Hi, we want a potty training ladder in the range: a child's toilet seat with a step and handholds, for use on an ordinary toilet. Parents with one- to six-year-olds keep telling us their child can't get up there alone, feels unsafe once up, and that the bathroom is too small for anything left standing. So it has to fold by hand with no more than 20 N, stay folded, and lean against a wall. Keep it under 2.5 kg and 450 mm wide. Plan on 100,000 a year at about €10 a piece, boxed, leaving us.

The toilet is a given: rim 400 mm high with its own seat lifted, 350 to 380 mm wide outside and 260 to 290 mm inside. It should also work on bowls up to 430 mm. On the standard one the step must be within 5 degrees of level. Users weigh up to 25 kg, but a 65 kg person will step or sit on it one day, anywhere, and it mustn't be damaged. Under a 25 kg child the step shouldn't give more than 5 mm. It mustn't tip or slide while a child climbs. Legs grow, so the standing height must adjust by at least 45 mm, with nothing a household doesn't have. The seat should be comfortable, keep splashes in the bowl, and whatever the child sits on must come off by hand for washing. Follow EN 71-1 on small parts: nothing a child can pull off may fit the 31.7 mm cylinder. No gaps or holes between 5 and 12 mm that trap fingers.

We have our own injection presses and a toolroom that handles slides but not unscrewing cores. Around us are the usual firms for tube bending, blow moulding, sewing, plywood, foam, die cutting, sheet metal, powder coating and standard fasteners.

**Design reasoning**

## What the child and the bowl ask for

A 65 kg person is 638 N. I design for 75 kg, 735 N, on seat or step. Three cases matter: standing near the step's front edge, standing on one front corner, and sitting. The bowl fixes the height and leaves a narrow band for support. Anything that centres the seat must pass a 260 mm opening, and anything that bears must still meet the rim of a 290 mm one.

## Standing up without legs of its own

| Choice | Options | Result |
|---|---|---|
| Support | Four-legged frame round the bowl | 380 mm bowl + two 28 mm legs + 10 mm clearance a side = 456 mm; too wide |
| | Loose stool and separate seat | Two things to store; the bowl can't steady the stool |
| | **Ladder hinged to a seat on the rim** | 404 mm over the feet; the bowl steadies it |
| Height change | Telescopic legs | The step keeps its distance from the seat hinge, so the child's legs gain nothing |
| | **Second set of holes for the step** | Changes the distance that matters |
| Side frames | Bent steel tube | Needs brackets, welding and coating, in a wet place |
| | **Moulded polypropylene (PP) channel** | Bosses, stops and handle come in one shot |

The €10 settles the side frames: one moulding replaces a tube and all its fittings.

The ladder tips if weight falls in front of the feet. With the ankles 50 mm behind the step's edge, a 25 kg child there would give 245 N × 0.05 m = 12 Nm. The product's own weight restores only about 2 kg × 9.81 × 0.2 m = 4 Nm. So the ankles go under the edge: 23 mm in front of it in the upper position, 2 mm behind it in the lower.

## One step, two heights

The tread is 259 or 205 mm high, a change of 54 mm. The lower holes lie 25 mm further forward, down the lean of the strut.

The step is 308 mm wide and 232 mm deep. It turns on two rear pins and rests on two front stops 132 mm ahead. With 735 N set 25 mm inside the front edge, the stops take 735 × 190 / 132 = 1,058 N, and the rear pins hold the back down with 323 N. In each rail, ribs therefore run straight down from the stop bosses to the leg's wall. Below the tread is a rib grid in a 32 mm deep shell.

## Staying put on the rim

Five soft pads, 35 mm across, lie on the rim; the rear pair is centred 312 mm apart. Two posts, 252 mm over both, reach 30 mm into the bowl and stop sideways sliding, with nearly 4 mm of play a side in a 260 mm opening. The skirt round the seat opening is deeper at the front and reaches about 19 mm into the bowl, where it catches if the ladder is pulled. A raised front hump turns splashes back.

The feet swivel 18 degrees both ways, so the floor sets the soles flat. On a 430 mm bowl the seat hinge rises from 360 to 390 mm above the ankles, at a radius of 480 mm. The ladder then turns asin(390/480) − asin(360/480) = 5.7 degrees.

## Folding without springs

The seat lifts 55 degrees until it lands on hollow wedges in the rails. The step then swings up 90 degrees against it. A rubber washer is squeezed at each hinge, from 3 mm to 2.3 mm at the seat and 2.5 mm at the step. I estimate 2.8 Nm of friction at the step, or 13 N at its front edge, 0.215 m away; lifting its weight adds about 2 N. That needs no latch or spring.

## Pivots a parent can undo with a coin

Steel bolts and inserts would cost more and could rust. Instead one moulded screw and one moulded sleeve nut serve all six places: seat hinge, step hinge and stops. The 18 mm sleeve is the bearing. The screw clamps it to a 3 mm floor in the rail, so tightening doesn't jam the hinge, and a key on that floor stops the sleeve turning. The thread is coarse, 12 × 3 mm. The nut has just under one turn, which two plain pins can form without an unscrewing core.

## Pieces and how they are made

At 100,000 a year moulds pay for themselves, and colour goes into the material instead of paint.

| Piece | Count | Material | Process and what it asks |
|---|---|---|---|
| Left and right rail | 1 + 1 | PP | Injection; open inward, ribs along the pull, a slide for the fork |
| Seat | 1 | PP | Injection; open below, slides for the hinge holes |
| Step | 1 | PP | Injection; tread in the cavity, ribs in the core, slides for the hinge holes |
| Loop and grip covers | 4 + 4 | PP | Injection; one pattern of each fits every face |
| Cushion plate | 1 | PP | Injection; barbs face sideways for two slides |
| Cushion | 1 | Self-skinning foam | Moulded round the plate; rounded edges |
| Foot | 2 | PP | Injection; halves form the lug, a slide hollows the shoe |
| Sole, rim pad | 2, 5 | Thermoplastic elastomer (TPE) | Injection; the sole's bead strips off, the pad has no undercut |
| Screw, sleeve nut | 6 + 6 | Acetal | Injection; coarse thread, cored shank |
| Friction washer | 4 | EPDM rubber | Die cut from 3 mm strip |

Main PP walls are 2.5 mm, which keeps mass and cooling time down.

Bought: two aluminium shoulder rivets for the ankles and two stainless M6 washers. The shoulder carries the setting force, so the fork's cheeks aren't pinched. With 735 N on one foot, the two 3.1 mm cheeks bear 735 / (2 × 3.1 × 8) = 15 MPa.

## Half built here, half at home

1. Snap the covers onto the rails, put the feet in the forks, stretch on the soles and set the rivets over their washers.
2. Press the pads and the cushion into the seat.
3. At home: join seat and rails with two sleeve nuts, washers and screws.
4. Fit the two stops at the chosen height, lay the step on them, add its washers, nuts and screws.

The carton stays flat and we pay for fewer minutes of assembly.

## Check against the brief

Stresses and deflections are estimates, to be confirmed by test.

| Target | Verdict |
|---|---|
| 65 kg anywhere | **Missed on a front corner.** At 735 N I expect 33 MPa in the step's notch and 35 MPa in the leg; scaled to 638 N that is 29 and 30, against a yield of about 30. The ribs under the stops are also close to buckling there. Seat, and middle, front and back of the step: 17 to 29 MPa at 735 N. The walls of notch and leg and the ribs under the stops must be thicker, at some weight; sizes to be worked out with the ankles and the step's ribs changed as below, which loads leg, notch and front edge more |
| 5 mm give under 25 kg | **Missed at the front edge:** 5.6 mm; 2.5 mm in the middle. The step's shell must be deeper than 32 mm; depth to be worked out with two front ribs fewer and the leg's added bend |
| Step within 5 degrees, 400 mm bowl | Met: level |
| Bowls to 430 mm | Partly met: the tread slopes 5.7 degrees down to the front, and the lower step can tip (next row) |
| No tipping | On a 400 mm bowl, 25 kg standing on the edge doesn't tip it; a pull on the handles is to be tested. **Missed at 430 mm** with 25 kg on the very edge of the lower step: the edge is 17 mm ahead of the ankles, 4.2 Nm against about 4. The ankles must go 20 mm forward, 20 − 17 = 3 mm ahead of that edge; the leg then bends more |
| No sliding | To be tested; a 290 mm opening allows about 19 mm of sideways shift, which only the grip of pads and soles resists. Either the posts must adjust to the opening or that grip must be worked out and prove enough |
| Adjust 45 mm | Met: 54 mm, with a coin |
| 450 mm wide | Met: 404 mm |
| 2.5 kg | Met as modelled: 2.0 kg; the changes may add 0.5 kg at most, to be checked |
| Fold with 20 N, stay folded | About 15 N expected at the step; the seat's washers are squeezed harder and may need over 20 N; to be tested, and if they do, their 2.3 mm gap must be wider. Leaning folded against a wall isn't shown: the folded depth and the angle at which the soles hold are to be worked out |
| Small parts | Met for what pulls off by hand: pads are 35 mm. Screws, nuts and rubber washers would fit the cylinder but need a coin to come free while the screws are tight; how far creep slackens them is to be tested, and the adult must keep them while moving the step |
| Finger gaps | **Missed underneath and inside the rails:** the step's outer rib cells and the gaps between the rails' bosses and rear walls are about 7 mm wide. The step's side ribs must move 11 mm inward (18 mm gaps, 13 mm beside the stops' nuts) and ribs close the rails' gaps; their spacing is to be worked out, so that they leave no cells of 5 to 12 mm themselves. The cushion's hollow pegs are 15 mm thick and 12.5 mm inside; at 13 mm they would be 10.5 mm inside and trap a finger. The three bowed ribs behind the step's nose close to 9.5 − 1.8 = 7.7 mm at their ends; only the middle one may stay. Beside the step 4.0 to 4.6 mm, through spare holes 12.4 mm; gaps that change in folding to be tested |
| Comfort, splashes | To be tested |
| Washable | Cushion and plate pull off together; the pull, about 55 N by estimate, is to be tested |
| 100,000 a year | Not shown. The processes suit it: moulded or die-cut pieces, bought rivets and washers. Press hours and mould cavities for 34 injection mouldings per product are to be worked out |
| €10 | Not costed; shared covers and pivots, moulded threads and home assembly serve it. Material, press time, moulds, bought work and box must be added up before release |

The slim handles are soft sideways, about 25 mm at 100 N by estimate, and 200 N would be too much for them. A 25 kg child who hangs on one pulls with 245 N, so they must be thicker; the size is to be worked out. A pull on them can lift the seat out if it is laid too far back. The front of the skirt must therefore reach deeper than 19 mm; how deep is to be worked out and tested.

Trade-off I accept: hinge ears and bearing lands reach about 4 mm thick and may show sink marks.

The model that follows doesn't have these changes yet. All of them hold up its release.

design.py (build123d, millimetres) builds the pieces and their assembly, and ends with product, the parts list, where each made piece names the folder of its shop programs. Its other words: bodies: what moves as one, the first standing still; joins: how the copies of a body hold; joints: a tree, each at 0 in the pose drawn; stops: copies that meet at the end of a range; order: each copy with the way it comes from, and how far; show: about six seconds of the product at work; stands: false if it is held, hung or bolted down; mounted: what a wall, door or bench holds; set: formed after fitting; comes_out: pulls right out; seat: steadied by a rider; in_place: wound, tied or threaded where it sits; carries: the load of its use; yearly: how many are made in a year; spec: the ratings, loads, sizes and flows of such a product.

FILE: design.py
import math
from functools import cache

from build123d import *


BOWL = 400  # standard toilet bowl: the rim is 400 high, 350 to 380 wide outside, 260 to 290 inside
SIDES = (-1, 1)  # left, right
WALL = 2.5
DRAFT = 1
PIN_DRAFT = 0.5  # on ribs, bosses and bores
RIB, LOAD_RIB, STEP_RIB = 1.1, 1.4, 1.8  # at the free edge
PLAY = 0.2  # between moulded faces that locate each other

# Side view of the ladder: (toward the toilet, up), from the floor under the ankles
LEAN, STRUT_LEAN = 33, 25  # of the front bar and of the strut behind it
ANKLE = Vector(0, 53)  # under the nose of the lower step, so that a child's weight presses the seat onto the bowl
STOP = Vector(106, 241)
STEP_PIVOT = Vector(238, 241)
SEAT_PIVOT = Vector(318, 413)
DROP = Vector(-25, -54)  # down the strut to the lower position of the step
HOLES = [STOP, STEP_PIVOT, STEP_PIVOT + DROP, STOP + DROP, SEAT_PIVOT]

# Rail
RAIL_X = 158  # inner face, from the middle
RAIL_T = 28
RAIL_EDGE = 2.5
SHOULDER = 267
STRUT_FRONT, STRUT_REAR = 30, 22  # edges of the strut from its pivots
FORK_W, FORK_GAP = 59, 21.8
FORK_END, FORK_MOUTH, FORK_ROOF, FORK_R = 23, 63, 74, 28
LEG_FRONT = [(13, 143, 50), (12, 174, 25), (80, SHOULDER, 8)]  # corners with their radii
LEG_REAR = [(226, 164, 24), (78, 152, 60)]
RECESS_DEEP, GROOVE_L, GROOVE_W = 8, 132, 14  # stiffening recesses in the outer face
LEG_RIBS, STRUT_RIB_PITCH = (100, 122), 36
LEG_ARCH = 149  # height of the leg's rear wall under the stops, on which their bosses are propped
BOSS_D, BORE_D = 24, 18.2  # take the sleeve nuts
SEAT_BOSS = 1.5  # bears on the friction washer
SINK_D, SINK_FLOOR = 28, 3  # sunk seat of a screw's head
FLOOR_HOLE = 12.4  # over 12, so that a spare hole traps no finger
KEY_W, KEY_H, KEY_TAPER = 3.8, 3.5, 10  # on the floor of each bore, keeps the sleeve nut from turning
REST_FROM, REST_TO, REST_H = 23, 35, 8  # hollow wedge that stops the seat both ways; its flanks from the pivot, along the seat's rim
HEAD_SEAT = RAIL_T - WALL

# Handrail, an H section whose channels the covers close
HAND_T = 19.5
LOOP = Vector(319, 497)
LOOP_L, LOOP_H, LOOP_BAND = 154, 106, 19
BAR = Vector(174, 376)
BAR_W, BAR_L, GRIP_L = 28, 314, 222
POST_W, POST_H, POST_FLARE, POST_RIB = 120, 76, 34, 14  # joins loop and strut
COVER_T, COVER_LEDGE = 2.5, 1
HOOK_W, HOOK_T, HOOK_BARB, HOOK_PITCH = 8, 1.5, 0.6, 82  # snap hooks of the covers
HOOK_SHIFT, HOOK_CATCH = 5, (HAND_T + WALL) / 2 + PLAY  # the hooks of two covers pass each other in one window
HOOK_INSET, TAB_T, TAB_H = 4, 2, 4  # from the channel's wall, on which a tab beside each hook bears
BRACES = 5  # diagonal ribs in each quarter of the loop

# Step, from its pivot
HALF_W = 154  # of step and seat; the gap to the rail is under 5, too narrow for a finger
STEP_H, STEP_AXIS = 32, 14
STEP_BACK, STEP_CORNER, STEP_NOSE = 17, -181, -215  # the back is rounded about the pivot: no tread lies behind it
STEP_R, STEP_EDGE = 16, 8
STEP_BOSS_D, STEP_BOSS_X, STEP_PLAY = 22, 155.5, 0.4  # face for the friction washer, room beside the stop's flange
LEAD_IN, LEAD_ANGLE = 2.5, 9  # ramp inside each notch, which draws a splayed rail in by its stop's flange
RIB_PITCH_X, RIB_BOW, STOP_ROW = 50, 7, 8
RIB_PITCH_Y = (STEP_PIVOT.X - STOP.X) / STOP_ROW
STRINGER_X = 143  # these ribs bridge the notches in the side walls
RIDGE_W, RIDGE_H, RIDGE_PITCH, RIDGE_END, RIDGE_FIRST = 5, 0.8, 16, 129, -3
RIDGE_GAPS = [(50, 98), (44, 103), (48, 107), (32, 109), (28, 110), (24, 110)]  # round the footprints
FOOTPRINT = [(72, -45), (90, -55), (99, -87), (94, -117), (70, -130), (45, -124), (42, -105), (59, -85), (55, -59)]
TOES = [(42, -143, 10), (62, -147, 6), (76, -144, 5.5), (88, -138, 5), (99, -130, 4.5)]

# Seat, from its pivot and its lower rim. Half of the ring, from the nose to the back:
# guide points of the outline and of the cushion's middle line, height, reach of the outer and inner rounding
SEAT_RING = [
    ((0, -76), (0, 28), 56, 58, 8),
    ((30, -68), (22, 28), 54, 52, 8),
    ((54, -41), (41, 30), 39, 32, 6),
    ((76, -23), (55, 32), 28, 18, 4),
    ((105, -19), (65, 35), 28, 17, 4),
    ((133, -26), (72, 39), 28, 18, 4),
    ((HALF_W, -26), (77, 44), 28, 19, 4),
    ((HALF_W, -10), (81, 51), 28, 13, 4),
    ((HALF_W, 24), (86, 65), 28, 11, 4),
    ((152, 74), (97, 93), 29, 11, 4),
    ((151, 132), (106, 128), 31, 11, 4),
    ((171, 162), (112, 160), 35, 22, 6),
    ((179, 208), (103, 191), 45, 32, 9),
    ((135, 266), (76, 216), 66, 33, 11),
    ((65, 302), (38, 229), 69, 32, 12),
    ((0, 308), (0, 232), 70, 32, 12),
]
OPENING = [(0, 5), (28, 10), (50, 45), (70, 98), (89, 155), (73, 189), (38, 205), (0, 208)]
SEAT_SIDE = 16  # the upright part of the outer wall
PAD_H = 5
SEAT_AXIS = SEAT_PIVOT.Y - BOWL - PAD_H
EAR_R, EAR_T, EAR_X = 14.5, 4, HALF_W + 0.2  # round the pivot holes
TOE_H, TOE_R = 14, 10  # a toe runs forward from each ear, and lands on the rail's wedge when the seat is raised
BED = Pos(0, 0, 10) * Rot(4.5, 0, 0)  # floor of the recess, rising to the back
SKIRT = 9  # under the opening
TONGUE_H, TONGUE_Y, TONGUE_END = 25, 100, 170  # deeper at the front, where it catches inside the bowl's rim
LOCATOR_AT, LOCATOR_D, LOCATOR_H = Vector(116, 177), 20, 35  # two posts, 252 over both, centre the seat in the bowl
PAD_D = 35  # too wide for the 31.7 small-parts cylinder of EN 71-1
PAD_STEM_L, PAD_WALL, PAD_TIGHT = 11, 4.5, 0.6
SOCKET_D, SOCKET_WALL = 18, 1.5  # a plain bore, into which the pad's stem is pressed
PAD_AT = [(0, -28)] + [(side * x, y) for x, y in ((120, 32), (156, 200)) for side in SIDES]  # on the bowl's rim
SEAT_RIBS = [((20, 8, 8.5), (34, -70)), ((48, 43, 0.5), (156, 26)), ((62, 78, 0.5), (156, 68)), ((72, 108, 0.5), (156, 104)),
             ((78, 134, 2), (162, 134)), ((82, 158, 7), (176, 211)), ((60, 188, 18), (125, 272)), ((30, 202, 19), (55, 305)),
             ((*PAD_AT[2], 0.5), (156, 48)), ((*PAD_AT[2], 0.5), (95, -20))]  # from the skirt or a socket to the rim

# Cushion
CUSHION_W, CUSHION_H, CUSHION_FOOT, CUSHION_GAP = 52, 32, 7, 2
CUSHION_TIP = 0.23  # share of the ring that stays open at the hump
PLATE_W, PEG_D, PEG_L, PEG_WALL = 32, 15, 12, 1.2  # the hollow pegs are over 12 inside, so that they trap no finger
PEG_GRIP, PEG_FINGER, PEG_SLOT = 8, 5, 1.5  # two slots free a finger on the outer side of each peg
PEG_BARB = 0.7  # on the finger, ramped both ways, so that the cushion pulls off for washing
PLATE_PEGS = (0.02, 0.21, 0.4, 0.6, 0.79, 0.98)  # along the horseshoe

# Foot, from the floor under the ankle
SOLE = [(0, -71), (23, -69), (33, -51), (25, -27), (17, -7), (25, 13), (33, 37), (23, 55), (0, 57)]  # guide points
SOLE_T, SOLE_RIM, SOLE_WALL = 2.5, 6, 1.6
LIP_W, LIP_H = 0.8, 1.5  # under the sole's bead
SHOE_H = 24
SHOE = [(1, 1, 0), (0.9, 0.94, 0.38), (0.7, 0.8, 0.7), (0.44, 0.54, 0.9), (0.16, 0.2, 1)]  # shares of width, length, height
LUG_R, LUG_T, NECK_W = 26.5, 21, 32
SWIVEL, FOOT_RIBS = 18, (-45, -16, 16)
RIVET_D, RIVET_L, RIVET_HEAD, RIVET_HEAD_T = 8, RAIL_T + PLAY, 14, 1.5  # the shoulder keeps the setting force off the cheeks
TAIL_D, TAIL_BORE, TAIL_CURL, TAIL_WASHER = 6, 4.5, 9, (6.4, 12, 1.6)  # rolled over a washer ISO 7089 M6; a bore under 5 traps no finger

# Pivots: a screw with a coarse moulded thread from outside, a sleeve nut from inside
THREAD_D, THREAD_PITCH, THREAD_DEEP, THREAD_FLANK, THREAD_FLAT = 12, 3, 1.3, 30, 0.7
HEAD_D, HEAD_T, SCREW_L, SCREW_NECK, SCREW_CORE = 27, 3.2, 26.5, 3, 4.8
SLEEVE_D, SLEEVE_L, FLANGE_D = 18, 30.5, 23
NUT_BORE, NUT_TURN = THREAD_D + 2 * PLAY, 0.92
NUT_THREAD = Pos(0, 0, 7 * THREAD_PITCH - SINK_FLOOR - SLEEVE_L) * Rot(0, 180, 0)  # seven pitches from the screw's head
SLOT_W, SLOT_DEEP = 2.4, 2  # in screw and nut, takes a coin or a flat key
PIVOT_D = SLEEVE_D + 0.5
FLANGE_X = RAIL_X + HEAD_SEAT - SINK_FLOOR - SLEEVE_L
WASHER_D, WASHER_T = 24.5, 3

# Folding
SEAT_UP, SEAT_DOWN, STEP_UP = 55, -59, -90

BASE = (Align.CENTER, Align.CENTER, Align.MIN)
TOP = (Align.CENTER, Align.CENTER, Align.MAX)


def slope(degrees):
    return math.tan(math.radians(degrees))


def along(point, up, back=0):
    """A point further up the lean of the strut, and square to it toward the toilet."""
    return point + Vector(back, up).rotate(Axis.Z, -STRUT_LEAN)


def across(side, x, place, flip=False):
    """On the left (-1) or right (1), x from the middle, at a place in the side view; z points outward, or inward if flipped."""
    return Location(Plane.YZ.offset(side * x)) * place * Rot(0, 180 * ((side < 0) != flip), 0)


def post(d, height, draft):
    """A round post of diameter d on z = 0, which narrows upward by the draft."""
    return Solid.make_cone(d / 2, d / 2 - height * slope(draft), height)


def rib(a, b, height=RAIL_T, thick=RIB):
    """A drafted rib that rises from its free edge, a to b."""
    a, run = Vector(a), Vector(b) - Vector(a)
    side = Vector(-run.Y, run.X).normalized()
    tip, root, up = side * thick / 2, side * (thick / 2 + height * slope(PIN_DRAFT)), Vector(0, 0, height)
    return Solid.extrude(Face(Wire.make_polygon([a - tip, a + tip, a + root + up, a - root + up])), run)


def key(play=0):
    """The tapered key across a bore, which hangs from z = 0; with a play, the notch that takes it."""
    with BuildPart(mode=Mode.PRIVATE) as bar:
        with BuildSketch(Plane.YZ):
            Trapezoid(KEY_W + 2 * play, KEY_H + play, 90 - KEY_TAPER, align=(Align.CENTER, Align.MIN), rotation=180)
        extrude(amount=BORE_D, both=True)
    return bar.part


def inset(guides, distance, z=0):
    """The guide points of half an outline, moved inward by a distance and up to a height."""
    points = [Vector(-guides[1][0], guides[1][1]), *map(Vector, guides), Vector(-guides[-2][0], guides[-2][1])]
    moved = []
    for a, b, c in zip(points, points[1:], points[2:]):
        u, v = (b - a).normalized(), (c - b).normalized()
        moved.append(b + Vector(-u.Y - v.Y, u.X + v.X) * distance / (1 + u.dot(v)) + Vector(0, 0, z))
    return moved


def half_ring(points):
    """The smooth curve that guide points lead, square to the middle plane at both ends."""
    a, b, spans = (2 * points[0] + points[1]) / 3, (2 * points[-1] + points[-2]) / 3, len(points) - 1
    return Edge.make_bspline([(0, a.Y, a.Z), a, *points[1:-1], b, (0, b.Y, b.Z)], [0, 0, 0, *range(spans), *[spans] * 4], 3)


def ring(points):
    return Wire([half_ring(points), half_ring([Vector(-p.X, p.Y, p.Z) for p in points[::-1]])])


def skin(*bands):
    """A solid whose bands are each lofted through rings of guide points; both ends are flat."""
    faces = [face for band in bands for face in Shell.make_loft([ring(p) for p in band], ruled=len(band) == 2).faces()]
    return Solid(Shell([Face(ring(bands[0][0])), *faces, Face(ring(bands[-1][-1]))])).fix()


def on_bed(points, below=0):
    bed = Plane(BED).offset(-below)
    return [Vector(p.X, p.Y, p.Z - (p - bed.origin).dot(bed.z_dir) / bed.z_dir.Z) for p in points]


def loop_band(margin):
    """The oval band of the handle about its centre, less a margin on both edges."""
    with BuildSketch(mode=Mode.PRIVATE) as band:
        SlotOverall(LOOP_L - 2 * margin, LOOP_H - 2 * margin)
        SlotOverall(LOOP_L - 2 * (LOOP_BAND - margin), LOOP_H - 2 * (LOOP_BAND - margin), mode=Mode.SUBTRACT)
    return band.face()


# The catching edges of the windows in the handrail's web, with y toward the barb
LOOP_CATCHES = [Rot(0, 0, 90 * k) * Pos(0, size / 2 - WALL - HOOK_INSET) for k, size in enumerate((LOOP_H, LOOP_L) * 2)]
GRIP_CATCHES = [Pos(0, k * HOOK_PITCH) * Rot(0, 0, 90 * side) * Pos(0, BAR_W / 2 - WALL - HOOK_INSET) for k in (-1, 0, 1) for side in SIDES]
AT_LOOP, AT_BAR = Pos(LOOP), Pos(BAR) * Rot(0, 0, -LEAN)
RAIL_CATCHES = [AT_LOOP * place for place in LOOP_CATCHES] + [AT_BAR * place for place in GRIP_CATCHES]
WINDOW = (2 * HOOK_SHIFT + HOOK_W + 4 * PLAY, HOOK_T + 2)


def rail_outline():
    """Leg, step zone and strut."""
    def strut(height, back, radius):
        edge = along(SEAT_PIVOT, 0, back)
        return edge.X + (height - edge.Y) * slope(STRUT_LEAN), height, radius

    half, top = FORK_W / 2, SEAT_PIVOT.Y + STRUT_REAR
    corners = [(-half, FORK_END, FORK_R), (-half, FORK_ROOF + 10, 30), *LEG_FRONT,
               strut(SHOULDER, -STRUT_FRONT, 14), strut(top, -STRUT_FRONT, 8), strut(top, STRUT_REAR, STRUT_REAR),
               *LEG_REAR, (half, FORK_ROOF + 10, 30), (half, FORK_END, FORK_R)][::-1]
    with BuildSketch(mode=Mode.PRIVATE) as outline:
        Polygon(*[c[:2] for c in corners], align=None)
        for x, y, radius in corners:
            fillet(outline.vertices().sort_by_distance((x, y))[0], radius)
    return outline.face()


def fork_gap(reach=FORK_MOUTH):
    """The room between the cheeks, open downward."""
    mouth = Plane((ANKLE.X, FORK_MOUTH, RAIL_T / 2), x_dir=(1, 0, 0), z_dir=(0, 1, 0))
    with BuildPart(mode=Mode.PRIVATE) as gap:
        with BuildSketch(mouth):
            Rectangle(FORK_W - 2 * WALL, FORK_GAP)
        extrude(amount=FORK_ROOF - FORK_MOUTH, taper=PIN_DRAFT)
        with BuildSketch(mouth):
            Rectangle(FORK_W + 10, FORK_GAP)
        extrude(amount=-reach, taper=-PIN_DRAFT)
    return gap.part


# Each flank of the wedge lies where the seat's rim does at one end of its swing
REST = [SEAT_PIVOT + Vector(reach, -SEAT_AXIS).rotate(Axis.Z, swing)
        for swing, reach in ((SEAT_UP, -REST_FROM), (SEAT_UP, -REST_TO), (SEAT_DOWN, REST_TO), (SEAT_DOWN, REST_FROM))]


def seat_rest(outline):
    """The hollow wedge, which rises from the channel's floor and reaches under the seat."""
    height = REST_H + HEAD_SEAT + 0.5
    with BuildSketch(Plane.XY.offset(-REST_H)) as tip:
        Polygon(*REST, align=None)
        offset(outline, -1, mode=Mode.INTERSECT)
        fillet(tip.vertices(), 0.8)
    with BuildSketch(Plane.XY.offset(-REST_H)) as pocket:
        Polygon(*REST, align=None)
        offset(amount=-WALL)
        fillet(pocket.vertices(), 2)
    with BuildPart() as wedge:
        extrude(tip.sketch, height, taper=-PIN_DRAFT)
        extrude(pocket.sketch, height, taper=PIN_DRAFT, mode=Mode.SUBTRACT)
    return wedge.part


def rail_channel(outline):
    """The recesses in the outer face, and the ribbed room behind it."""
    with BuildSketch() as recesses:
        Polygon(*[along(hole, up) for hole, up in zip(HOLES[3::-1], (-11, -11, 11, 11))], align=None)
        with Locations(HOLES[:4]):
            Circle(SINK_D / 2 + 4, mode=Mode.SUBTRACT)
        fillet(recesses.vertices(), 5)
        with Locations(along((STEP_PIVOT + SEAT_PIVOT) / 2, 0, (STRUT_REAR - STRUT_FRONT) / 2)):
            SlotOverall(GROOVE_L, GROOVE_W, rotation=90 - STRUT_LEAN)
    load_ribs = [*zip(HOLES[:4], HOLES[1:4] + HOLES[:1]), (HOLES[0], HOLES[2])]
    load_ribs += [((side * NECK_W / 2, FORK_ROOF), ((side + 1) * NECK_W / 2 - 4, LEG_RIBS[0])) for side in SIDES]  # over the foot's stops
    load_ribs += [((NECK_W / 2 - 4, LEG_RIBS[0]), HOLES[3])]
    load_ribs += [(stop, (stop.X, LEG_ARCH)) for stop in (STOP, STOP + DROP)]  # straight under the step's load
    load_ribs += [(LEG_FRONT[1][:2], (STOP.X + DROP.X, LEG_ARCH))]  # from the knee, keeps the leg's long rib from buckling
    load_ribs += [(hole, along(hole, 0, back)) for hole, back in zip(HOLES, (-45, 40, 40, -60, 40))]
    load_ribs += [(STOP, (STOP.X, SHOULDER)), (HOLES[2], HOLES[2] - Vector(0, 35))]
    load_ribs += [(SEAT_PIVOT, SEAT_PIVOT + Vector(side * (POST_RIB + 3), STRUT_REAR)) for side in SIDES]
    ribs = [((-FORK_W, y), (1.5 * FORK_W, y)) for y in LEG_RIBS]
    knots = [SEAT_PIVOT, *[along(SEAT_PIVOT, -k * STRUT_RIB_PITCH, -STRUT_FRONT if k % 2 else STRUT_REAR) for k in range(1, 5)], STEP_PIVOT]
    load_ribs += list(zip(knots, knots[1:]))  # zigzag, so that a push on the handle doesn't twist the strut
    load_ribs += [(SEAT_PIVOT, corner - Vector(side, 1)) for corner, side in zip(REST[::3], SIDES)]  # tie the wedge to the boss
    load_ribs += [(knots[1], REST[1] + Vector(3, 1))]  # ties the wedge to the front wall

    with BuildPart() as room:  # ribbed inside of the channel
        with BuildSketch():
            offset(outline, -WALL)
            split(bisect_by=Plane.XZ.offset(-FORK_ROOF - WALL), keep=Keep.BOTTOM)
        extrude(amount=RAIL_T - WALL, taper=DRAFT)
        for face in recesses.faces():
            with BuildSketch(Plane.XY.offset(RAIL_T)):
                offset(face, WALL)
            extrude(amount=-RECESS_DEEP - WALL, taper=DRAFT, mode=Mode.SUBTRACT)
        add([rib(a, b) for a, b in ribs] + [rib(a, b, thick=LOAD_RIB) for a, b in load_ribs], mode=Mode.SUBTRACT)
        with Locations(HOLES):
            add(post(BOSS_D, RAIL_T, -PIN_DRAFT), mode=Mode.SUBTRACT)
            add(Pos(0, 0, HEAD_SEAT - SINK_FLOOR) * post(SINK_D + 2 * WALL, 5, -DRAFT), mode=Mode.SUBTRACT)
    return recesses.sketch, room.part


def loop_braces():
    """Zigzag ribs between the hooks, which keep the open section of the loop from twisting."""
    straight, radius = (LOOP_L - LOOP_H) / 2, (LOOP_H - LOOP_BAND) / 2
    knots = [Vector(straight, 0) + Vector(radius + (-1) ** k * (LOOP_BAND - WALL) / 2, 0).rotate(Axis.Z, 15 + 90 * k / BRACES) for k in range(BRACES + 1)]
    quarters = [[LOOP + Vector(u * p.X, v * p.Y) for p in knots] for u in SIDES for v in SIDES]
    return [rib(a, b, HAND_T / 2, WALL) for points in quarters for a, b in zip(points, points[1:])]

def handrail(outline):
    """Bar, loop and post, and the hollows in them."""
    band = AT_LOOP * loop_band(0)
    loop, eye = Face(band.outer_wire()), Face(band.inner_wires()[0])
    with BuildSketch() as hand:
        add(loop)
        with Locations(AT_BAR * Pos(0, BAR_W / 2)):
            Rectangle(BAR_W, BAR_L)
        with Locations((SEAT_PIVOT.X, LOOP.Y - LOOP_H / 2 + LOOP_BAND - 2 - POST_H / 2)):
            Trapezoid(POST_W, POST_H, 90 - POST_FLARE, rotation=180)
    channel = GRIP_L - BAR_W + 10
    post_ribs = [Pos(LOOP.X + side * POST_RIB, LOOP.Y - LOOP_H / 2) * Rectangle(WALL, 2 * POST_H) for side in SIDES]
    with BuildSketch() as pockets:  # at both ends of the bar and under the loop
        offset(hand.sketch, -WALL, kind=Kind.INTERSECTION)
        add([loop, outline, *post_ribs], mode=Mode.SUBTRACT)
        with Locations(AT_BAR):
            Rectangle(BAR_W, channel + 2 * WALL, mode=Mode.SUBTRACT)
    with BuildSketch() as channels:
        add(AT_LOOP * loop_band(WALL))
        add(post_ribs, mode=Mode.SUBTRACT)
        with Locations(AT_BAR):
            Rectangle(BAR_W - 2 * WALL, channel)
    with BuildPart() as hollows:
        extrude(channels.sketch, (HAND_T - WALL) / 2, taper=PIN_DRAFT)
        add(loop_braces(), mode=Mode.SUBTRACT)
        mirror(about=Plane.XY.offset(HAND_T / 2))
        extrude(pockets.sketch, HAND_T - WALL, taper=PIN_DRAFT)
        with Locations([place * Pos(0, -WINDOW[1] / 2, HAND_T / 2) for place in RAIL_CATCHES]):
            Box(*WINDOW, WALL)
    with BuildPart() as solid:
        extrude(hand.sketch, HAND_T, taper=DRAFT)
        extrude(eye, HAND_T, dir=(0, 0, 1), taper=-DRAFT, mode=Mode.SUBTRACT)
        fillet(solid.edges().group_by(Axis.Z)[-1], 0.6)
    return solid.part, hollows.part

@cache
def make_right_rail():
    """Lies on its open inner face; x is toward the toilet and y is up."""
    outline = rail_outline()
    recesses, room = rail_channel(outline)
    hand, hollows = handrail(outline)
    rest = seat_rest(outline)
    with BuildPart() as rail:
        extrude(outline, RAIL_T, taper=DRAFT)
        fillet(rail.edges().group_by(Axis.Z)[-1], RAIL_EDGE)
        add([hand, rest])
        extrude(Pos(0, 0, RAIL_T) * recesses, -RECESS_DEEP, taper=DRAFT, mode=Mode.SUBTRACT)
        add([room - rest, hollows, fork_gap()], mode=Mode.SUBTRACT)
        with Locations(Pos(SEAT_PIVOT) * Rot(180, 0, 0)):
            add(post(BOSS_D, SEAT_BOSS, PIN_DRAFT))
        floor = HEAD_SEAT - SINK_FLOOR
        with Locations(HOLES):
            add(Pos(0, 0, -SEAT_BOSS) * post(BORE_D, SEAT_BOSS + floor, PIN_DRAFT) - Pos(0, 0, floor) * key(), mode=Mode.SUBTRACT)
            add(Pos(0, 0, HEAD_SEAT) * post(SINK_D, WALL, -DRAFT), mode=Mode.SUBTRACT)
            Cylinder(FLOOR_HOLE / 2, RAIL_T, align=BASE, mode=Mode.SUBTRACT)
        with Locations(ANKLE):
            Cylinder((RIVET_D + PLAY) / 2, RAIL_T, align=BASE, mode=Mode.SUBTRACT)
    return rail.part


def make_left_rail():
    return make_right_rail().mirror(Plane.XY)


def snap_hook():
    """Hangs from z = 0 beside a catching edge on y = 0, with its barb toward +y."""
    with BuildPart(mode=Mode.PRIVATE) as hook:
        with BuildSketch(Plane.XY):
            Rectangle(HOOK_W, 4 * HOOK_T)
        extrude(amount=-HOOK_CATCH - 3, taper=PIN_DRAFT)
        with BuildSketch(Plane.YZ):
            tip, face_y = -HOOK_CATCH - 3, -0.1
            Polygon((face_y, 0), (face_y - HOOK_T, 0), (face_y - HOOK_T + 0.3, tip), (face_y - 0.4, tip), (face_y + HOOK_BARB, -HOOK_CATCH - 0.6),
                    (face_y + HOOK_BARB, -HOOK_CATCH), (face_y, -HOOK_CATCH), align=None)
        extrude(amount=HOOK_W, both=True, mode=Mode.INTERSECT)
    return hook.part


def cover(face, catches):
    tab = rib((-TAB_T, -HOOK_T, -TAB_H), (-TAB_T, HOOK_INSET - PLAY, -TAB_H), TAB_H, TAB_T)
    with BuildPart() as part:
        extrude(face, COVER_T)
        fillet(part.edges().group_by(Axis.Z)[-1], COVER_T - 0.7)
        with Locations(catches):
            add([Pos(HOOK_SHIFT, 0) * snap_hook(), tab])
    return part.part


def make_loop_cover():
    return cover(loop_band(COVER_LEDGE), LOOP_CATCHES)


def make_grip_cover():
    return cover(SlotOverall(GRIP_L, BAR_W - 2 * COVER_LEDGE, rotation=90).face(), GRIP_CATCHES)


def step_block(wall):
    """The step's outer form, or with a wall the room in it."""
    with BuildPart(mode=Mode.PRIVATE) as block:
        with BuildSketch() as plan:
            with BuildLine():
                Polyline((HALF_W, STEP_CORNER), (HALF_W, STEP_BACK), (-HALF_W, STEP_BACK), (-HALF_W, STEP_CORNER))
                ThreePointArc((-HALF_W, STEP_CORNER), (0, STEP_NOSE), (HALF_W, STEP_CORNER))
            make_face()
            fillet(plan.vertices().group_by(Axis.Y)[0], STEP_R)
            if wall:
                offset(amount=-wall)
        extrude(amount=STEP_H - wall, taper=DRAFT)
        fillet(block.edges().group_by(Axis.Z)[-1].sort_by(Axis.Y)[-1], STEP_BACK - wall)
        fillet(block.edges().group_by(Axis.Z)[-1].sort_by(Axis.Y)[0], STEP_EDGE - wall)  # runs on along both sides and down the back
    return block.part


def stop_notches():
    """Flared notches in the side walls, which land on the stop sleeves, with a lead-in for their flanges."""
    y, radius = STOP.X - STEP_PIVOT.X, PIVOT_D / 2
    with BuildPart(mode=Mode.PRIVATE) as notches:
        with BuildSketch(Plane.YZ.offset(FLANGE_X)):
            with Locations((y, STEP_AXIS + SLEEVE_D / 2 - radius)):
                Circle(radius)
            with Locations((y, -STEP_AXIS)):
                Circle(radius + 5)
            make_hull()
        extrude(amount=HALF_W + 1 - FLANGE_X)
        with BuildSketch():
            with Locations((FLANGE_X, y)):
                Rectangle(2 * LEAD_IN, FLANGE_D + 2 * LEAD_IN)
        extrude(amount=STEP_AXIS, taper=LEAD_ANGLE)
        mirror(about=Plane.YZ)
    return notches.part


def make_step():
    """Stands on its rim, with the pivot axis over y = 0."""
    with BuildPart() as room:  # rib grid
        add(step_block(WALL))
        columns = [RIB_PITCH_X * k for k in range(-2, 3)]
        add([rib((x, STEP_NOSE), (x, STEP_BACK), STEP_H) for x in columns], mode=Mode.SUBTRACT)
        for k in range(1, STOP_ROW + 2):
            reach = HALF_W if k % 2 else STRINGER_X  # the side cells stay wide for the sleeve nuts
            add(rib((-reach, -k * RIB_PITCH_Y), (reach, -k * RIB_PITCH_Y), STEP_H, STEP_RIB if k in (1, STOP_ROW - 1, STOP_ROW + 1) else RIB), mode=Mode.SUBTRACT)
        for k in (1, 2, 3):  # bowed more and more toward the nose
            nodes = [(x, k * RIB_BOW * (x / STRINGER_X) ** 2 - (STOP_ROW + 1 + k) * RIB_PITCH_Y) for x in (-STRINGER_X, *columns, STRINGER_X)]
            add([rib(a, b, STEP_H, STEP_RIB) for a, b in zip(nodes, nodes[1:])], mode=Mode.SUBTRACT)
        for side in SIDES:
            add(rib((side * STRINGER_X, STEP_NOSE), (side * STRINGER_X, -RIB_PITCH_Y), STEP_H, WALL), mode=Mode.SUBTRACT)
            for row, play in ((0, PLAY / 2), (STOP_ROW, STEP_PLAY)):  # lands thicken the wall where it bears on a sleeve
                land = side * (FLANGE_X + play + WALL / 2 + PLAY)
                add(rib((land, (-row - 1) * RIB_PITCH_Y), (land, (1 - row) * RIB_PITCH_Y), STEP_H, WALL), mode=Mode.SUBTRACT)
            with Locations([(0, STOP.X - STEP_PIVOT.X + y, STEP_AXIS + FLANGE_D / 2) for y in (-4, 4)]):  # gussets over the stop
                add(rib((side * STRINGER_X, 0), (side * HALF_W, 0), STEP_EDGE, WALL), mode=Mode.SUBTRACT)
    with BuildPart() as step:
        add(step_block(0))
        with BuildSketch(Plane.XY.offset(STEP_H)):
            for row, gap in enumerate([None] * 3 + RIDGE_GAPS):
                y = RIDGE_FIRST - row * RIDGE_PITCH
                with Locations((0, y)):
                    SlotOverall(2 * (gap[0] if gap else RIDGE_END), RIDGE_W)
                if gap:
                    with Locations([(side * (gap[1] + RIDGE_END) / 2, y) for side in SIDES]):
                        SlotOverall(RIDGE_END - gap[1], RIDGE_W)
            rise = (STEP_CORNER - STEP_NOSE) * (RIDGE_END / HALF_W) ** 2
            for y in [STEP_NOSE + RIDGE_PITCH * k - 1 for k in (1, 2, 3)]:
                SlotArc(Edge.make_three_point_arc((-RIDGE_END, y + rise), (0, y), (RIDGE_END, y + rise)), RIDGE_W)
            for side in SIDES:
                add(Face(Wire([Edge.make_spline([(side * x, y) for x, y in FOOTPRINT[::-side]], periodic=True)])))
                for x, y, radius in TOES:
                    with Locations((side * x, y)):
                        Circle(radius)
        extrude(amount=RIDGE_H)
        with Locations([across(side, HALF_W - WALL, Pos(0, STEP_AXIS)) for side in SIDES]):
            add(post(STEP_BOSS_D, STEP_BOSS_X - HALF_W + WALL, DRAFT))
        add(step_block(WALL), mode=Mode.SUBTRACT)
        add(step_block(WALL) - room.part)
        add(stop_notches(), mode=Mode.SUBTRACT)
        add(pivot_holes(STEP_AXIS), mode=Mode.SUBTRACT)
    return step.part


def pivot_holes(height):
    return [Solid.make_cylinder(PIVOT_D / 2, 20, Plane((side * (FLANGE_X - 1), 0, height), z_dir=(side, 0, 0))) for side in SIDES]


SEAT_OUTLINE, CUSHION_LINE = ([row[k] for row in SEAT_RING] for k in (0, 1))


def seat_block(wall):
    """The seat's outer form with its recess, or with a wall the room under it."""
    recess = -CUSHION_W / 2 - CUSHION_GAP
    crest = []
    for a, b, (_, _, height, outer, inner) in zip(inset(SEAT_OUTLINE, 0), inset(CUSHION_LINE, recess), SEAT_RING):
        way, up = (b - a).normalized(), Vector(0, 0, height - wall)
        crest.append((a + way * outer + up, b - way * inner + up, inner))
    side = inset(SEAT_OUTLINE, wall + SEAT_SIDE * slope(2), SEAT_SIDE)
    lip = [p + Vector(0, 0, c[1].Z + wall - c[2]) for p, c in zip(inset(CUSHION_LINE, recess - wall - 0.5), crest)]

    def rounding(feet, tops):
        """Quarter ovals from upright at the feet to level at the tops."""
        shares = [(0.95 * (1 - math.cos(t)) + 0.05 * math.sin(t), math.sin(t)) for t in [k * math.pi / 8 for k in range(5)]]
        return [[a + Vector((b - a).X * u, (b - a).Y * u, (b - a).Z * v) for a, b in zip(feet, tops)] for u, v in shares]

    outer, inner = rounding(side, [c[0] for c in crest]), rounding(lip, [c[1] for c in crest])[::-1]
    return skin([inset(SEAT_OUTLINE, wall, -wall / 10), side], outer, [outer[-1], inner[0]], inner, [lip, on_bed(inset(CUSHION_LINE, recess - wall), wall)])


def cushion_path():
    half = half_ring(inset(CUSHION_LINE, 0))
    points = [half @ (CUSHION_TIP + (1 - CUSHION_TIP) * k / 7) for k in range(8)]
    return Edge.make_spline(points + [(-p.X, p.Y) for p in points[-2::-1]])


def plate_pegs():
    path = cushion_path().moved(BED)
    return [path @ share + Vector(0, 0, 0.6) for share in PLATE_PEGS]


def skirt():
    """Hangs round the opening, and at the front reaches into the bowl."""
    depth = SKIRT + TONGUE_H
    with BuildPart(mode=Mode.PRIVATE) as wall:
        add(skin([on_bed(inset(OPENING, 0.3 - WALL), depth), on_bed(inset(OPENING, -WALL))]))
        with BuildSketch(Plane(BED * Location(Plane.YZ))):
            Polygon((TONGUE_END, -SKIRT), (TONGUE_Y - 1, -depth - 1), (BOWL, -depth - 1), (BOWL, -SKIRT), align=None)
        extrude(amount=HALF_W, both=True, mode=Mode.SUBTRACT)
    return wall.part


def peg_shank(play=0):
    """Hangs from z = 0 down to the barb; with a play, its hole in the seat."""
    return post(PEG_D + play, PEG_GRIP, PIN_DRAFT).mirror(Plane.XY)


def turned(*profile):
    """A round solid about z, from (radius, height) along its outside."""
    points = [(0, profile[0][1]), *profile, (0, profile[-1][1])]
    return Solid.revolve(Plane.XZ * Face(Wire.make_polygon(points)), 360, Axis.Z)


def toes():
    with BuildPart(mode=Mode.PRIVATE) as toe:
        with BuildSketch():
            with Locations((EAR_X, -REST_TO)):
                Rectangle(EAR_T, REST_TO - PIVOT_D / 2, align=(Align.MAX, Align.MIN))
        extrude(amount=TOE_H, taper=DRAFT)
        fillet(toe.edges().group_by(Axis.Z)[-1].sort_by(Axis.Y)[0], TOE_R)
        fillet(toe.edges().filter_by(GeomType.LINE, reverse=True), 0.6)
        mirror(about=Plane.YZ)
    return toe.part


def make_seat():
    """Stands on its rim, with the pivot axis over y = 0."""
    ribs = [rib((side * x, y, z), (side * rim_x, rim_y, 0.5), 80, LOAD_RIB) for (x, y, z), (rim_x, rim_y) in SEAT_RIBS for side in SIDES]
    land = EAR_X - EAR_T + WALL / 2  # for the flanges of the sleeve nuts and the rails' wedges
    ribs += [rib((side * land, -REST_TO), (side * land, REST_TO), thick=WALL) for side in SIDES]
    with BuildPart() as underside:  # ribs, locators and sockets
        add(ribs)
        with Locations([p - Vector(0, 0, PEG_GRIP) for p in plate_pegs()]):
            add(post(PEG_D + 2 * SOCKET_WALL, PEG_GRIP, -PIN_DRAFT))
        with Locations(PAD_AT):
            add(post(SOCKET_D + 2 * SOCKET_WALL, 70, -PIN_DRAFT))
            add(post(SOCKET_D, 70, PIN_DRAFT), mode=Mode.SUBTRACT)
        add(seat_block(WALL / 2), mode=Mode.INTERSECT)
        locator = LOCATOR_H + on_bed([LOCATOR_AT], WALL / 2)[0].Z
        with Locations([(side * LOCATOR_AT.X, LOCATOR_AT.Y, -LOCATOR_H) for side in SIDES]):
            add(post(LOCATOR_D, locator, -PIN_DRAFT))
            add(post(LOCATOR_D - 2 * SOCKET_WALL, locator - 1, 0.6), mode=Mode.SUBTRACT)
    with BuildPart() as seat:
        add(seat_block(0))
        add(seat_block(WALL), mode=Mode.SUBTRACT)
        add([underside.part, skirt(), toes()])
        add(skin([on_bed(inset(OPENING, -0.3), SKIRT + TONGUE_H + 1), on_bed(inset(OPENING, 0), -1)]), mode=Mode.SUBTRACT)
        with Locations([across(side, EAR_X, Pos(0, SEAT_AXIS)) for side in SIDES]):
            Cylinder(EAR_R, EAR_T, align=TOP)
        add(pivot_holes(SEAT_AXIS), mode=Mode.SUBTRACT)
        with Locations(plate_pegs()):
            add(peg_shank(PLAY), mode=Mode.SUBTRACT)
    return seat.part


def horseshoe(half):
    """A half section, drawn in XY, swept along the cushion's middle line and turned round its two tips."""
    path = cushion_path()
    start, end = (Plane(path @ t, x_dir=Vector(0, 0, 1).cross(path % t), z_dir=path % t) for t in (0, 1))
    with BuildPart(mode=Mode.PRIVATE) as shape:
        sweep(start * (half + half.mirror(Plane.YZ)), path, binormal=path.moved(Pos(0, 0, 1)))
        revolve(start * half, Axis(start.origin, (0, 0, 1)), 180)
        revolve(end * half, Axis(end.origin, (0, 0, -1)), 180)
    return BED * shape.part


def plate_strip():
    """Its edges overhang, so that the foam locks round them."""
    half = PLATE_W / 2
    return horseshoe(Face(Wire.make_polygon([(0, 0), (half, 0), (half + 0.1, 0.8), (half + 1, 1.4), (half + 1.1, WALL), (0, WALL)])))


def make_cushion_plate():
    neck = PEG_D / 2 - PEG_GRIP * slope(PIN_DRAFT)
    crest, ramp = neck + PEG_BARB, -PEG_GRIP - PEG_BARB
    with BuildPart() as peg:  # its finger is toward +x
        add(turned((neck, -PEG_GRIP), (crest, ramp), (crest, ramp - 0.4), (neck - 0.4, -PEG_L)))
        Box(PEG_D, PEG_FINGER + PEG_SLOT, PEG_L, align=(Align.MIN, Align.CENTER, Align.MAX), mode=Mode.INTERSECT)
        add([peg_shank(), turned((neck, -PEG_GRIP), (neck - 0.4, -PEG_L))])
        with Locations([(0, side * (PEG_FINGER + PEG_SLOT) / 2, -1.2) for side in SIDES]):
            add(rib((0, 0), (PEG_D, 0), PEG_L, PEG_SLOT).mirror(Plane.XY), mode=Mode.SUBTRACT)
        add(Pos(0, 0, -PEG_L) * post(2 * (neck - PEG_WALL), PEG_L - 0.5, PIN_DRAFT), mode=Mode.SUBTRACT)
    with BuildPart() as plate:
        add(plate_strip())
        with Locations([Pos(p) * Rot(0, 0, 180 * (p.X < 0)) for p in plate_pegs()]):
            add(peg.part)
    return plate.part


def make_cushion():
    half, foot = CUSHION_W / 2, CUSHION_FOOT
    with BuildSketch() as section:
        with BuildLine():
            Polyline((0, CUSHION_H), (0, 0), (half - foot, 0))
            RadiusArc((half - foot, 0), (half, foot), -foot)
            Bezier((half, foot), (half, 0.8 * CUSHION_H), (0.65 * half, CUSHION_H), (0, CUSHION_H))
        make_face()
    with BuildPart() as cushion:
        add(horseshoe(section.face()))
        add(plate_strip(), mode=Mode.SUBTRACT)
    return cushion.part


def make_rim_pad():
    """The face that bears on the socket is z = 0; the hollow stem is pressed into the socket's bore."""
    stem = (SOCKET_D + PAD_TIGHT) / 2
    with BuildPart() as pad:
        add(post(PAD_D, PAD_H, 5), rotation=(180, 0, 0))
        fillet(pad.edges().sort_by(Axis.Z)[0], 1.5)
        add(turned((stem, 0), (stem - 0.1, PAD_STEM_L - 2), (stem - 1, PAD_STEM_L)))
        with Locations(Pos(0, 0, WALL - PAD_H)):
            add(post(2 * (stem - PAD_WALL), PAD_STEM_L + PAD_H, -DRAFT), mode=Mode.SUBTRACT)
    return pad.part


def shoe(wall):
    """The dome of the foot, or with a wall the room under it."""
    low = SOLE_T + (-0.2 if wall else LIP_H - 0.5)
    base = inset(SOLE, SOLE_WALL + LIP_W + wall)
    return skin([[Vector(p.X * wide, p.Y * long, low + (SHOE_H - wall - low) * high) for p in base] for wide, long, high in SHOE])

def make_foot():
    """Stands where it does over the floor, with the ankle over the origin."""
    top = LUG_R * math.sin(math.asin((FORK_ROOF - ANKLE.Y) / LUG_R) - math.radians(SWIVEL))  # its corners stop on the fork's roof
    with BuildSketch() as side:
        with Locations(ANKLE):
            Circle(LUG_R)
        split(bisect_by=Plane.XZ.offset(-ANKLE.Y - top), keep=Keep.TOP)
        with Locations((0, SHOE_H)):
            Rectangle(NECK_W, SHOE_H)
    with BuildSketch(Plane.YZ.offset(LUG_T / 2)) as pockets:
        offset(side.sketch, -WALL, kind=Kind.INTERSECTION)
        with Locations(ANKLE):
            Circle(RIVET_D / 2 + WALL, mode=Mode.SUBTRACT)
            Rectangle(2, 2 * ANKLE.Y, mode=Mode.SUBTRACT)
    with BuildPart() as room:
        add(shoe(WALL))
        add([rib((-NECK_W, y), (NECK_W, y)) for y in FOOT_RIBS] + [rib(SOLE[0], SOLE[-1])], mode=Mode.SUBTRACT)
    with BuildPart() as lug:
        extrude(Plane.YZ * side.sketch, LUG_T / 2, taper=PIN_DRAFT)
        extrude(pockets.sketch, (WALL - LUG_T) / 2, taper=PIN_DRAFT, mode=Mode.SUBTRACT)
        with Locations(across(1, 0, Pos(ANKLE))):
            add(post(RIVET_D + 0.3, LUG_T / 2, -PIN_DRAFT), mode=Mode.SUBTRACT)
        mirror(about=Plane.YZ)
    with BuildPart() as foot:
        extrude(Face(ring(inset(SOLE, SOLE_WALL, SOLE_T))), LIP_H, dir=(0, 0, 1))
        add([shoe(0), lug.part])
        add(room.part, mode=Mode.SUBTRACT)
    return foot.part


def make_sole():
    """A tray whose bead is stretched over the lip of the foot."""
    lip, bead = SOLE_T + LIP_H, SOLE_WALL + LIP_W - 0.1
    steps = [inset(SOLE, d, z) for d, z in ((0.8, 0), (0.2, 0.8), (0, SOLE_RIM - 0.8), (0.9, SOLE_RIM))]
    hollow = [inset(SOLE, d, z) for d, z in ((SOLE_WALL, SOLE_T), (SOLE_WALL, lip), (bead, lip + 0.1), (bead - 0.1, SOLE_RIM + 1))]
    with BuildPart() as sole:
        add(skin(*zip(steps, steps[1:])))
        add(skin(*zip(hollow, hollow[1:])), mode=Mode.SUBTRACT)
    return sole.part


def round_head(d):
    with BuildPart(mode=Mode.PRIVATE) as head:
        add(post(d, HEAD_T, 3))
        fillet(head.edges().sort_by(Axis.Z)[-1], 1.5)
    return head.part


def thread_turn(share=1, play=0):
    """The screw's groove over a share of one turn, less a play; it rises from z = 0 on the x axis."""
    root, out, flat = THREAD_D / 2 - THREAD_DEEP + play, THREAD_D / 2 + 0.5, (THREAD_FLAT - play / 2) / 2
    wide = flat + (out - root) * slope(THREAD_FLANK)
    section = Face(Wire.make_polygon([(root, 0, -flat), (out, 0, -wide), (out, 0, wide), (root, 0, flat)]))
    return Solid.sweep(section, Helix(THREAD_PITCH, share * THREAD_PITCH, root, mode=Mode.PRIVATE), is_frenet=True)

def make_screw():
    with BuildPart() as screw:
        Cylinder(THREAD_D / 2, SCREW_L, align=TOP, rotation=(0, 0, 45))
        chamfer(screw.edges().sort_by(Axis.Z)[0], 1)
        for k in range(3, math.ceil(SCREW_L / THREAD_PITCH) + 2):
            add(Pos(0, 0, -k * THREAD_PITCH) * thread_turn(), mode=Mode.SUBTRACT)
        add(round_head(HEAD_D))
        with Locations((0, 0, HEAD_T)):
            Box(0.7 * HEAD_D, SLOT_W, SLOT_DEEP, align=TOP, mode=Mode.SUBTRACT)
        with Locations((0, 0, -SCREW_L)):
            add(post(SCREW_CORE, SCREW_L - 0.5, PIN_DRAFT), mode=Mode.SUBTRACT)
    return screw.part


def make_sleeve_nut():  # one turn of thread, which two plain pins mould, in place of an unscrewing core
    with BuildPart() as nut:
        add(round_head(FLANGE_D))
        add(post(SLEEVE_D, SLEEVE_L, PIN_DRAFT), rotation=(180, 0, 0))
        with Locations([NUT_THREAD * Pos(0, 0, THREAD_PITCH / 2) * Rot(flip, 0, 0) for flip in (0, 180)]):
            add(post(NUT_BORE, SLEEVE_L, -PIN_DRAFT), mode=Mode.SUBTRACT)
        add(NUT_THREAD * Pos(0, 0, -0.15) * thread_turn(NUT_TURN, PLAY))  # its loaded flank lies on the screw's
        add(Pos(0, 0, -SLEEVE_L) * key(PLAY).mirror(Plane.XY), mode=Mode.SUBTRACT)
        add(Pos(0, 0, HEAD_T - SLOT_DEEP) * rib((-FLANGE_D, 0), (FLANGE_D, 0), HEAD_T, SLOT_W), mode=Mode.SUBTRACT)  # in line with the notch
    return nut.part


def make_friction_washer():  # drawn at its free thickness
    with BuildPart() as washer:
        Cylinder(WASHER_D / 2, WASHER_T)
        Hole(BORE_D / 2)
    return washer.part


def make_rivet():
    """Bought: a shoulder rivet as set, its head on z = 0 and its hollow tail rolled over the washer."""
    tail = RIVET_L + TAIL_WASHER[2]
    with BuildPart() as rivet:
        Cylinder(RIVET_HEAD / 2, RIVET_HEAD_T, align=BASE)
        fillet(rivet.edges().sort_by(Axis.Z)[-1], 1.2)
        Cylinder(RIVET_D / 2, RIVET_L, align=TOP)
        Cylinder(TAIL_D / 2, tail, align=TOP)
        with Locations((0, 0, -tail)):
            Cylinder(TAIL_CURL / 2, 1, align=TOP)
        with Locations((0, 0, -RIVET_D / 2)):
            Cylinder(TAIL_BORE / 2, tail, align=TOP, mode=Mode.SUBTRACT)
    return rivet.part


def make_rivet_washer():
    bore, outside, thick = TAIL_WASHER
    with BuildPart() as washer:
        Cylinder(outside / 2, thick, align=BASE)
        Hole(bore / 2)
    return washer.part


PIVOTS = [Pos(p) for p in (SEAT_PIVOT, STOP, STEP_PIVOT)]
WASHERS = [((EAR_X + RAIL_X - SEAT_BOSS) / 2, PIVOTS[0]), ((STEP_BOSS_X + RAIL_X) / 2, PIVOTS[2])]
FOOT_X = RAIL_X + RAIL_T / 2

if __name__ == "__main__":
    at_seat = Pos(0, SEAT_PIVOT.X, BOWL + PAD_H)
    loop_cover, grip_cover, foot, sole = make_loop_cover(), make_grip_cover(), make_foot(), make_sole()
    pad, screw, nut, washer, rivet = make_rim_pad(), make_screw(), make_sleeve_nut(), make_friction_washer(), make_rivet()
    faces = [(side, x, x == RAIL_X) for side in SIDES for x in (RAIL_X, RAIL_X + HAND_T)]
    assembly = Compound(children=[
        Location(Plane.YZ.offset(-RAIL_X)) * make_left_rail(),  # Left rail-1
        Location(Plane.YZ.offset(RAIL_X)) * make_right_rail(),  # Right rail-1
        *[across(side, x, AT_LOOP, inner) * loop_cover for side, x, inner in faces],  # Loop cover
        *[across(side, x, AT_BAR, inner) * grip_cover for side, x, inner in faces],  # Grip cover
        at_seat * make_seat(),  # Seat-1
        at_seat * make_cushion_plate(),  # Cushion plate-1
        at_seat * make_cushion(),  # Cushion-1
        *[at_seat * Pos(p) * pad for p in PAD_AT],  # Rim pad
        Pos(0, STEP_PIVOT.X, STEP_PIVOT.Y - STEP_AXIS) * make_step(),  # Step-1
        *[Pos(side * FOOT_X, 0, 0) * foot for side in SIDES],  # Foot
        *[Pos(side * FOOT_X, 0, 0) * sole for side in SIDES],  # Sole
        *[across(side, RAIL_X + RAIL_T, Pos(ANKLE)) * rivet for side in SIDES],  # Rivet
        *[across(side, RAIL_X + RAIL_T - RIVET_L, Pos(ANKLE), True) * make_rivet_washer() for side in SIDES],  # Rivet washer
        *[across(side, FLANGE_X, p, True) * nut for p in PIVOTS for side in SIDES],  # Sleeve nut
        *[across(side, RAIL_X + HEAD_SEAT, p) * screw for p in PIVOTS for side in SIDES],  # Screw
        *[across(side, x, p) * washer for x, p in WASHERS for side in SIDES],  # Friction washer
    ])

GREY, WHITE = "#b2b7b9 plastic", "#f5f5f5 plastic"
PADS = [f"Rim pad-{k}" for k in range(1, len(PAD_AT) + 1)]
SCREWS = list(enumerate([(side, p.position) for p in PIVOTS for side in SIDES], 1))


def made(name, material, finish, **more):
    return {name: {"folder": name.lower().replace(" ", "_"), "material": material, "finish": finish, **more}}


def hinge(name, at, travel, **more):
    return {"name": name, "type": "hinge", "on": "frame", "moves": name, "at": [0, at.X, at.Y], "axis": [1, 0, 0], "range": travel, **more}


def side_group(name, k, side):
    """A rail with its covers and its foot."""
    return {"group": name, "steps": [
        {"put": [f"{name}-1"]},
        {"put": [f"Loop cover-{2 * k - 1}", f"Grip cover-{2 * k - 1}"], "from": [-side, 0, 0], "travel": 20},
        {"put": [f"Loop cover-{2 * k}", f"Grip cover-{2 * k}"], "from": [side, 0, 0], "travel": 20},
        {"put": [f"Foot-{k}"], "from": [0, 0, -1], "travel": 60},
        {"put": [f"Sole-{k}"], "from": [0, 0, -1], "travel": 15},
        {"put": [f"Rivet-{k}"], "from": [side, 0, 0], "travel": 40},
        {"put": [f"Rivet washer-{k}"], "from": [-side, 0, 0], "travel": 10}]}


def from_inside(name, numbers):
    """A left and a right copy, brought up from below and pushed outward."""
    return [{"put": [f"{name}-{k}"], "path": [[-side * (SLEEVE_L + 4), 0, 0], [0, 0, -40]]} for k, side in zip(numbers, SIDES)]


def screwed(*numbers):
    return [{"put": [f"Screw-{k}"], "from": [side, 0, 0], "travel": 40, "lead": THREAD_PITCH, "at": [0, p.X, p.Y]} for k, (side, p) in SCREWS if k in numbers]


def from_outside(*names):
    return [{"put": [name], "from": [side, 0, 0], "travel": 50} for name, side in zip(names, SIDES)]


product = {
    "name": "Toddler toilet seat with step ladder",
    "yearly": 100000,
    "pieces": {
        **made("Left rail", "PP", GREY), **made("Right rail", "PP", GREY),
        **made("Loop cover", "PP", WHITE), **made("Grip cover", "PP", WHITE),
        **made("Seat", "PP", GREY), **made("Step", "PP", WHITE),
        **made("Cushion plate", "PP", WHITE), **made("Cushion", "foam", WHITE),
        **made("Rim pad", "TPE", "#ebe7e0 plastic"),
        **made("Foot", "PP", GREY), **made("Sole", "TPE", "#ebe7e0 plastic"),
        **made("Screw", "acetal (POM)", WHITE), **made("Sleeve nut", "acetal (POM)", WHITE),
        **made("Friction washer", "rubber EPDM", "dark grey rubber"),
        "Rivet": {"bought": "tubular shoulder rivet 8 x 33, closed head", "material": "aluminium 5052-H32", "finish": "aluminium", "grams": 3.5, "set": True},
        "Rivet washer": {"bought": "ISO7089 M6", "finish": "stainless steel"},
    },
    "bodies": {
        "frame": ["Left rail-1", "Right rail-1"],
        "seat": ["Seat-1", "Cushion plate-1", "Cushion-1", *PADS],
        "step": ["Step-1"],
        "left foot": ["Foot-1", "Sole-1"],
        "right foot": ["Foot-2", "Sole-2"],
        **{f"screw {k}": [f"Screw-{k}"] for k, _ in SCREWS},
    },
    "joins": [
        *[[f"{kind} cover-{k}", "Left rail-1" if k < 3 else "Right rail-1", "snap"] for kind in ("Loop", "Grip") for k in range(1, 5)],
        ["Cushion-1", "Cushion plate-1", "overmould"], ["Cushion plate-1", "Seat-1", "snap"],
        *[[name, "Seat-1", "press"] for name in PADS],
        ["Sole-1", "Foot-1", "snap"], ["Sole-2", "Foot-2", "snap"],  # a soft bead is stretched over a lip
        ["Rivet-1", "Rivet washer-1", "stake"], ["Rivet-2", "Rivet washer-2", "stake"],
    ],
    "joints": [
        hinge("seat", SEAT_PIVOT, [SEAT_DOWN, SEAT_UP], holds_by=["Friction washer-1", "Seat-1"]),
        hinge("step", STEP_PIVOT, [STEP_UP, 0], after={"seat": SEAT_UP}, holds_by=["Friction washer-3", "Step-1"]),
        hinge("left foot", ANKLE, [-SWIVEL, SWIVEL], holds_by="hand", lifted=True),  # both swing freely, and the floor sets them
        hinge("right foot", ANKLE, [-SWIVEL, SWIVEL], holds_by="hand", lifted=True),
        *[{"name": f"screw {k}", "type": "screw", "on": "frame", "moves": f"screw {k}", "at": [side * RAIL_X, p.X, p.Y], "axis": [side, 0, 0],
           "pitch": THREAD_PITCH, "range": [0, 3 * 360], "comes_out": True} for k, (side, p) in SCREWS],  # the owner undoes them to move the step
    ],
    "stops": [
        {"joint": "step", "at": 0, "between": ["Step-1", "Sleeve nut-3"]},
        {"joint": "step", "at": STEP_UP, "between": ["Step-1", "Seat-1"]},
        {"joint": "seat", "at": SEAT_DOWN, "between": ["Seat-1", "Left rail-1"]},  # off the toilet; in use the rim stops it at 0
        {"joint": "seat", "at": SEAT_UP, "between": ["Seat-1", "Left rail-1"]},
        *[{"joint": f"{name.lower()} foot", "at": side * SWIVEL, "between": [f"Foot-{k}", f"{name} rail-1"]}
          for k, name in ((1, "Left"), (2, "Right")) for side in SIDES],
    ],
    "order": [
        side_group("Left rail", 1, -1), side_group("Right rail", 2, 1),
        {"group": "cushion", "steps": [{"put": ["Cushion plate-1"]}, {"put": ["Cushion-1"], "in_place": "poured"}]},
        {"put": ["Seat-1"]},
        {"put": PADS, "from": [0, 0, -1], "travel": 20},
        {"put": ["@cushion"], "from": [0, 0, 1], "travel": 70},
        *from_inside("Sleeve nut", (1, 2)), *from_outside("Friction washer-1", "Friction washer-2"),
        *from_outside("@Left rail", "@Right rail"), *screwed(1, 2),
        *from_inside("Sleeve nut", (3, 4)), *screwed(3, 4),
        {"put": ["Step-1"], "path": [[0, 0, 40], [0, 320, 0]]},
        {"put": ["Friction washer-3", "Friction washer-4"], "from": [0, 1, 0], "travel": 50},
        *from_inside("Sleeve nut", (5, 6)), *screwed(5, 6),
    ],
    "show": [
        {"move": {"seat": SEAT_UP}, "seconds": 1.3},
        {"move": {"step": STEP_UP}, "seconds": 1.3},
        {"move": {"step": 0}, "seconds": 1.3},
        {"move": {"seat": 0}, "seconds": 1.3},
    ],
    "carries": [{"on": ["Step-1"], "newtons": 735}, {"on": ["Seat-1"], "newtons": 735}, {"on": ["Cushion-1"], "newtons": 735}],
    "spec": {"size": [404, None, 550], "grams": 2000},
    "stands": False,  # its feet stand on the floor, and it leans on the toilet
    "mounted": PADS,  # the bowl's rim bears them, unfastened: on a 400 mm bowl no load on the seat or on either step lifts them
}
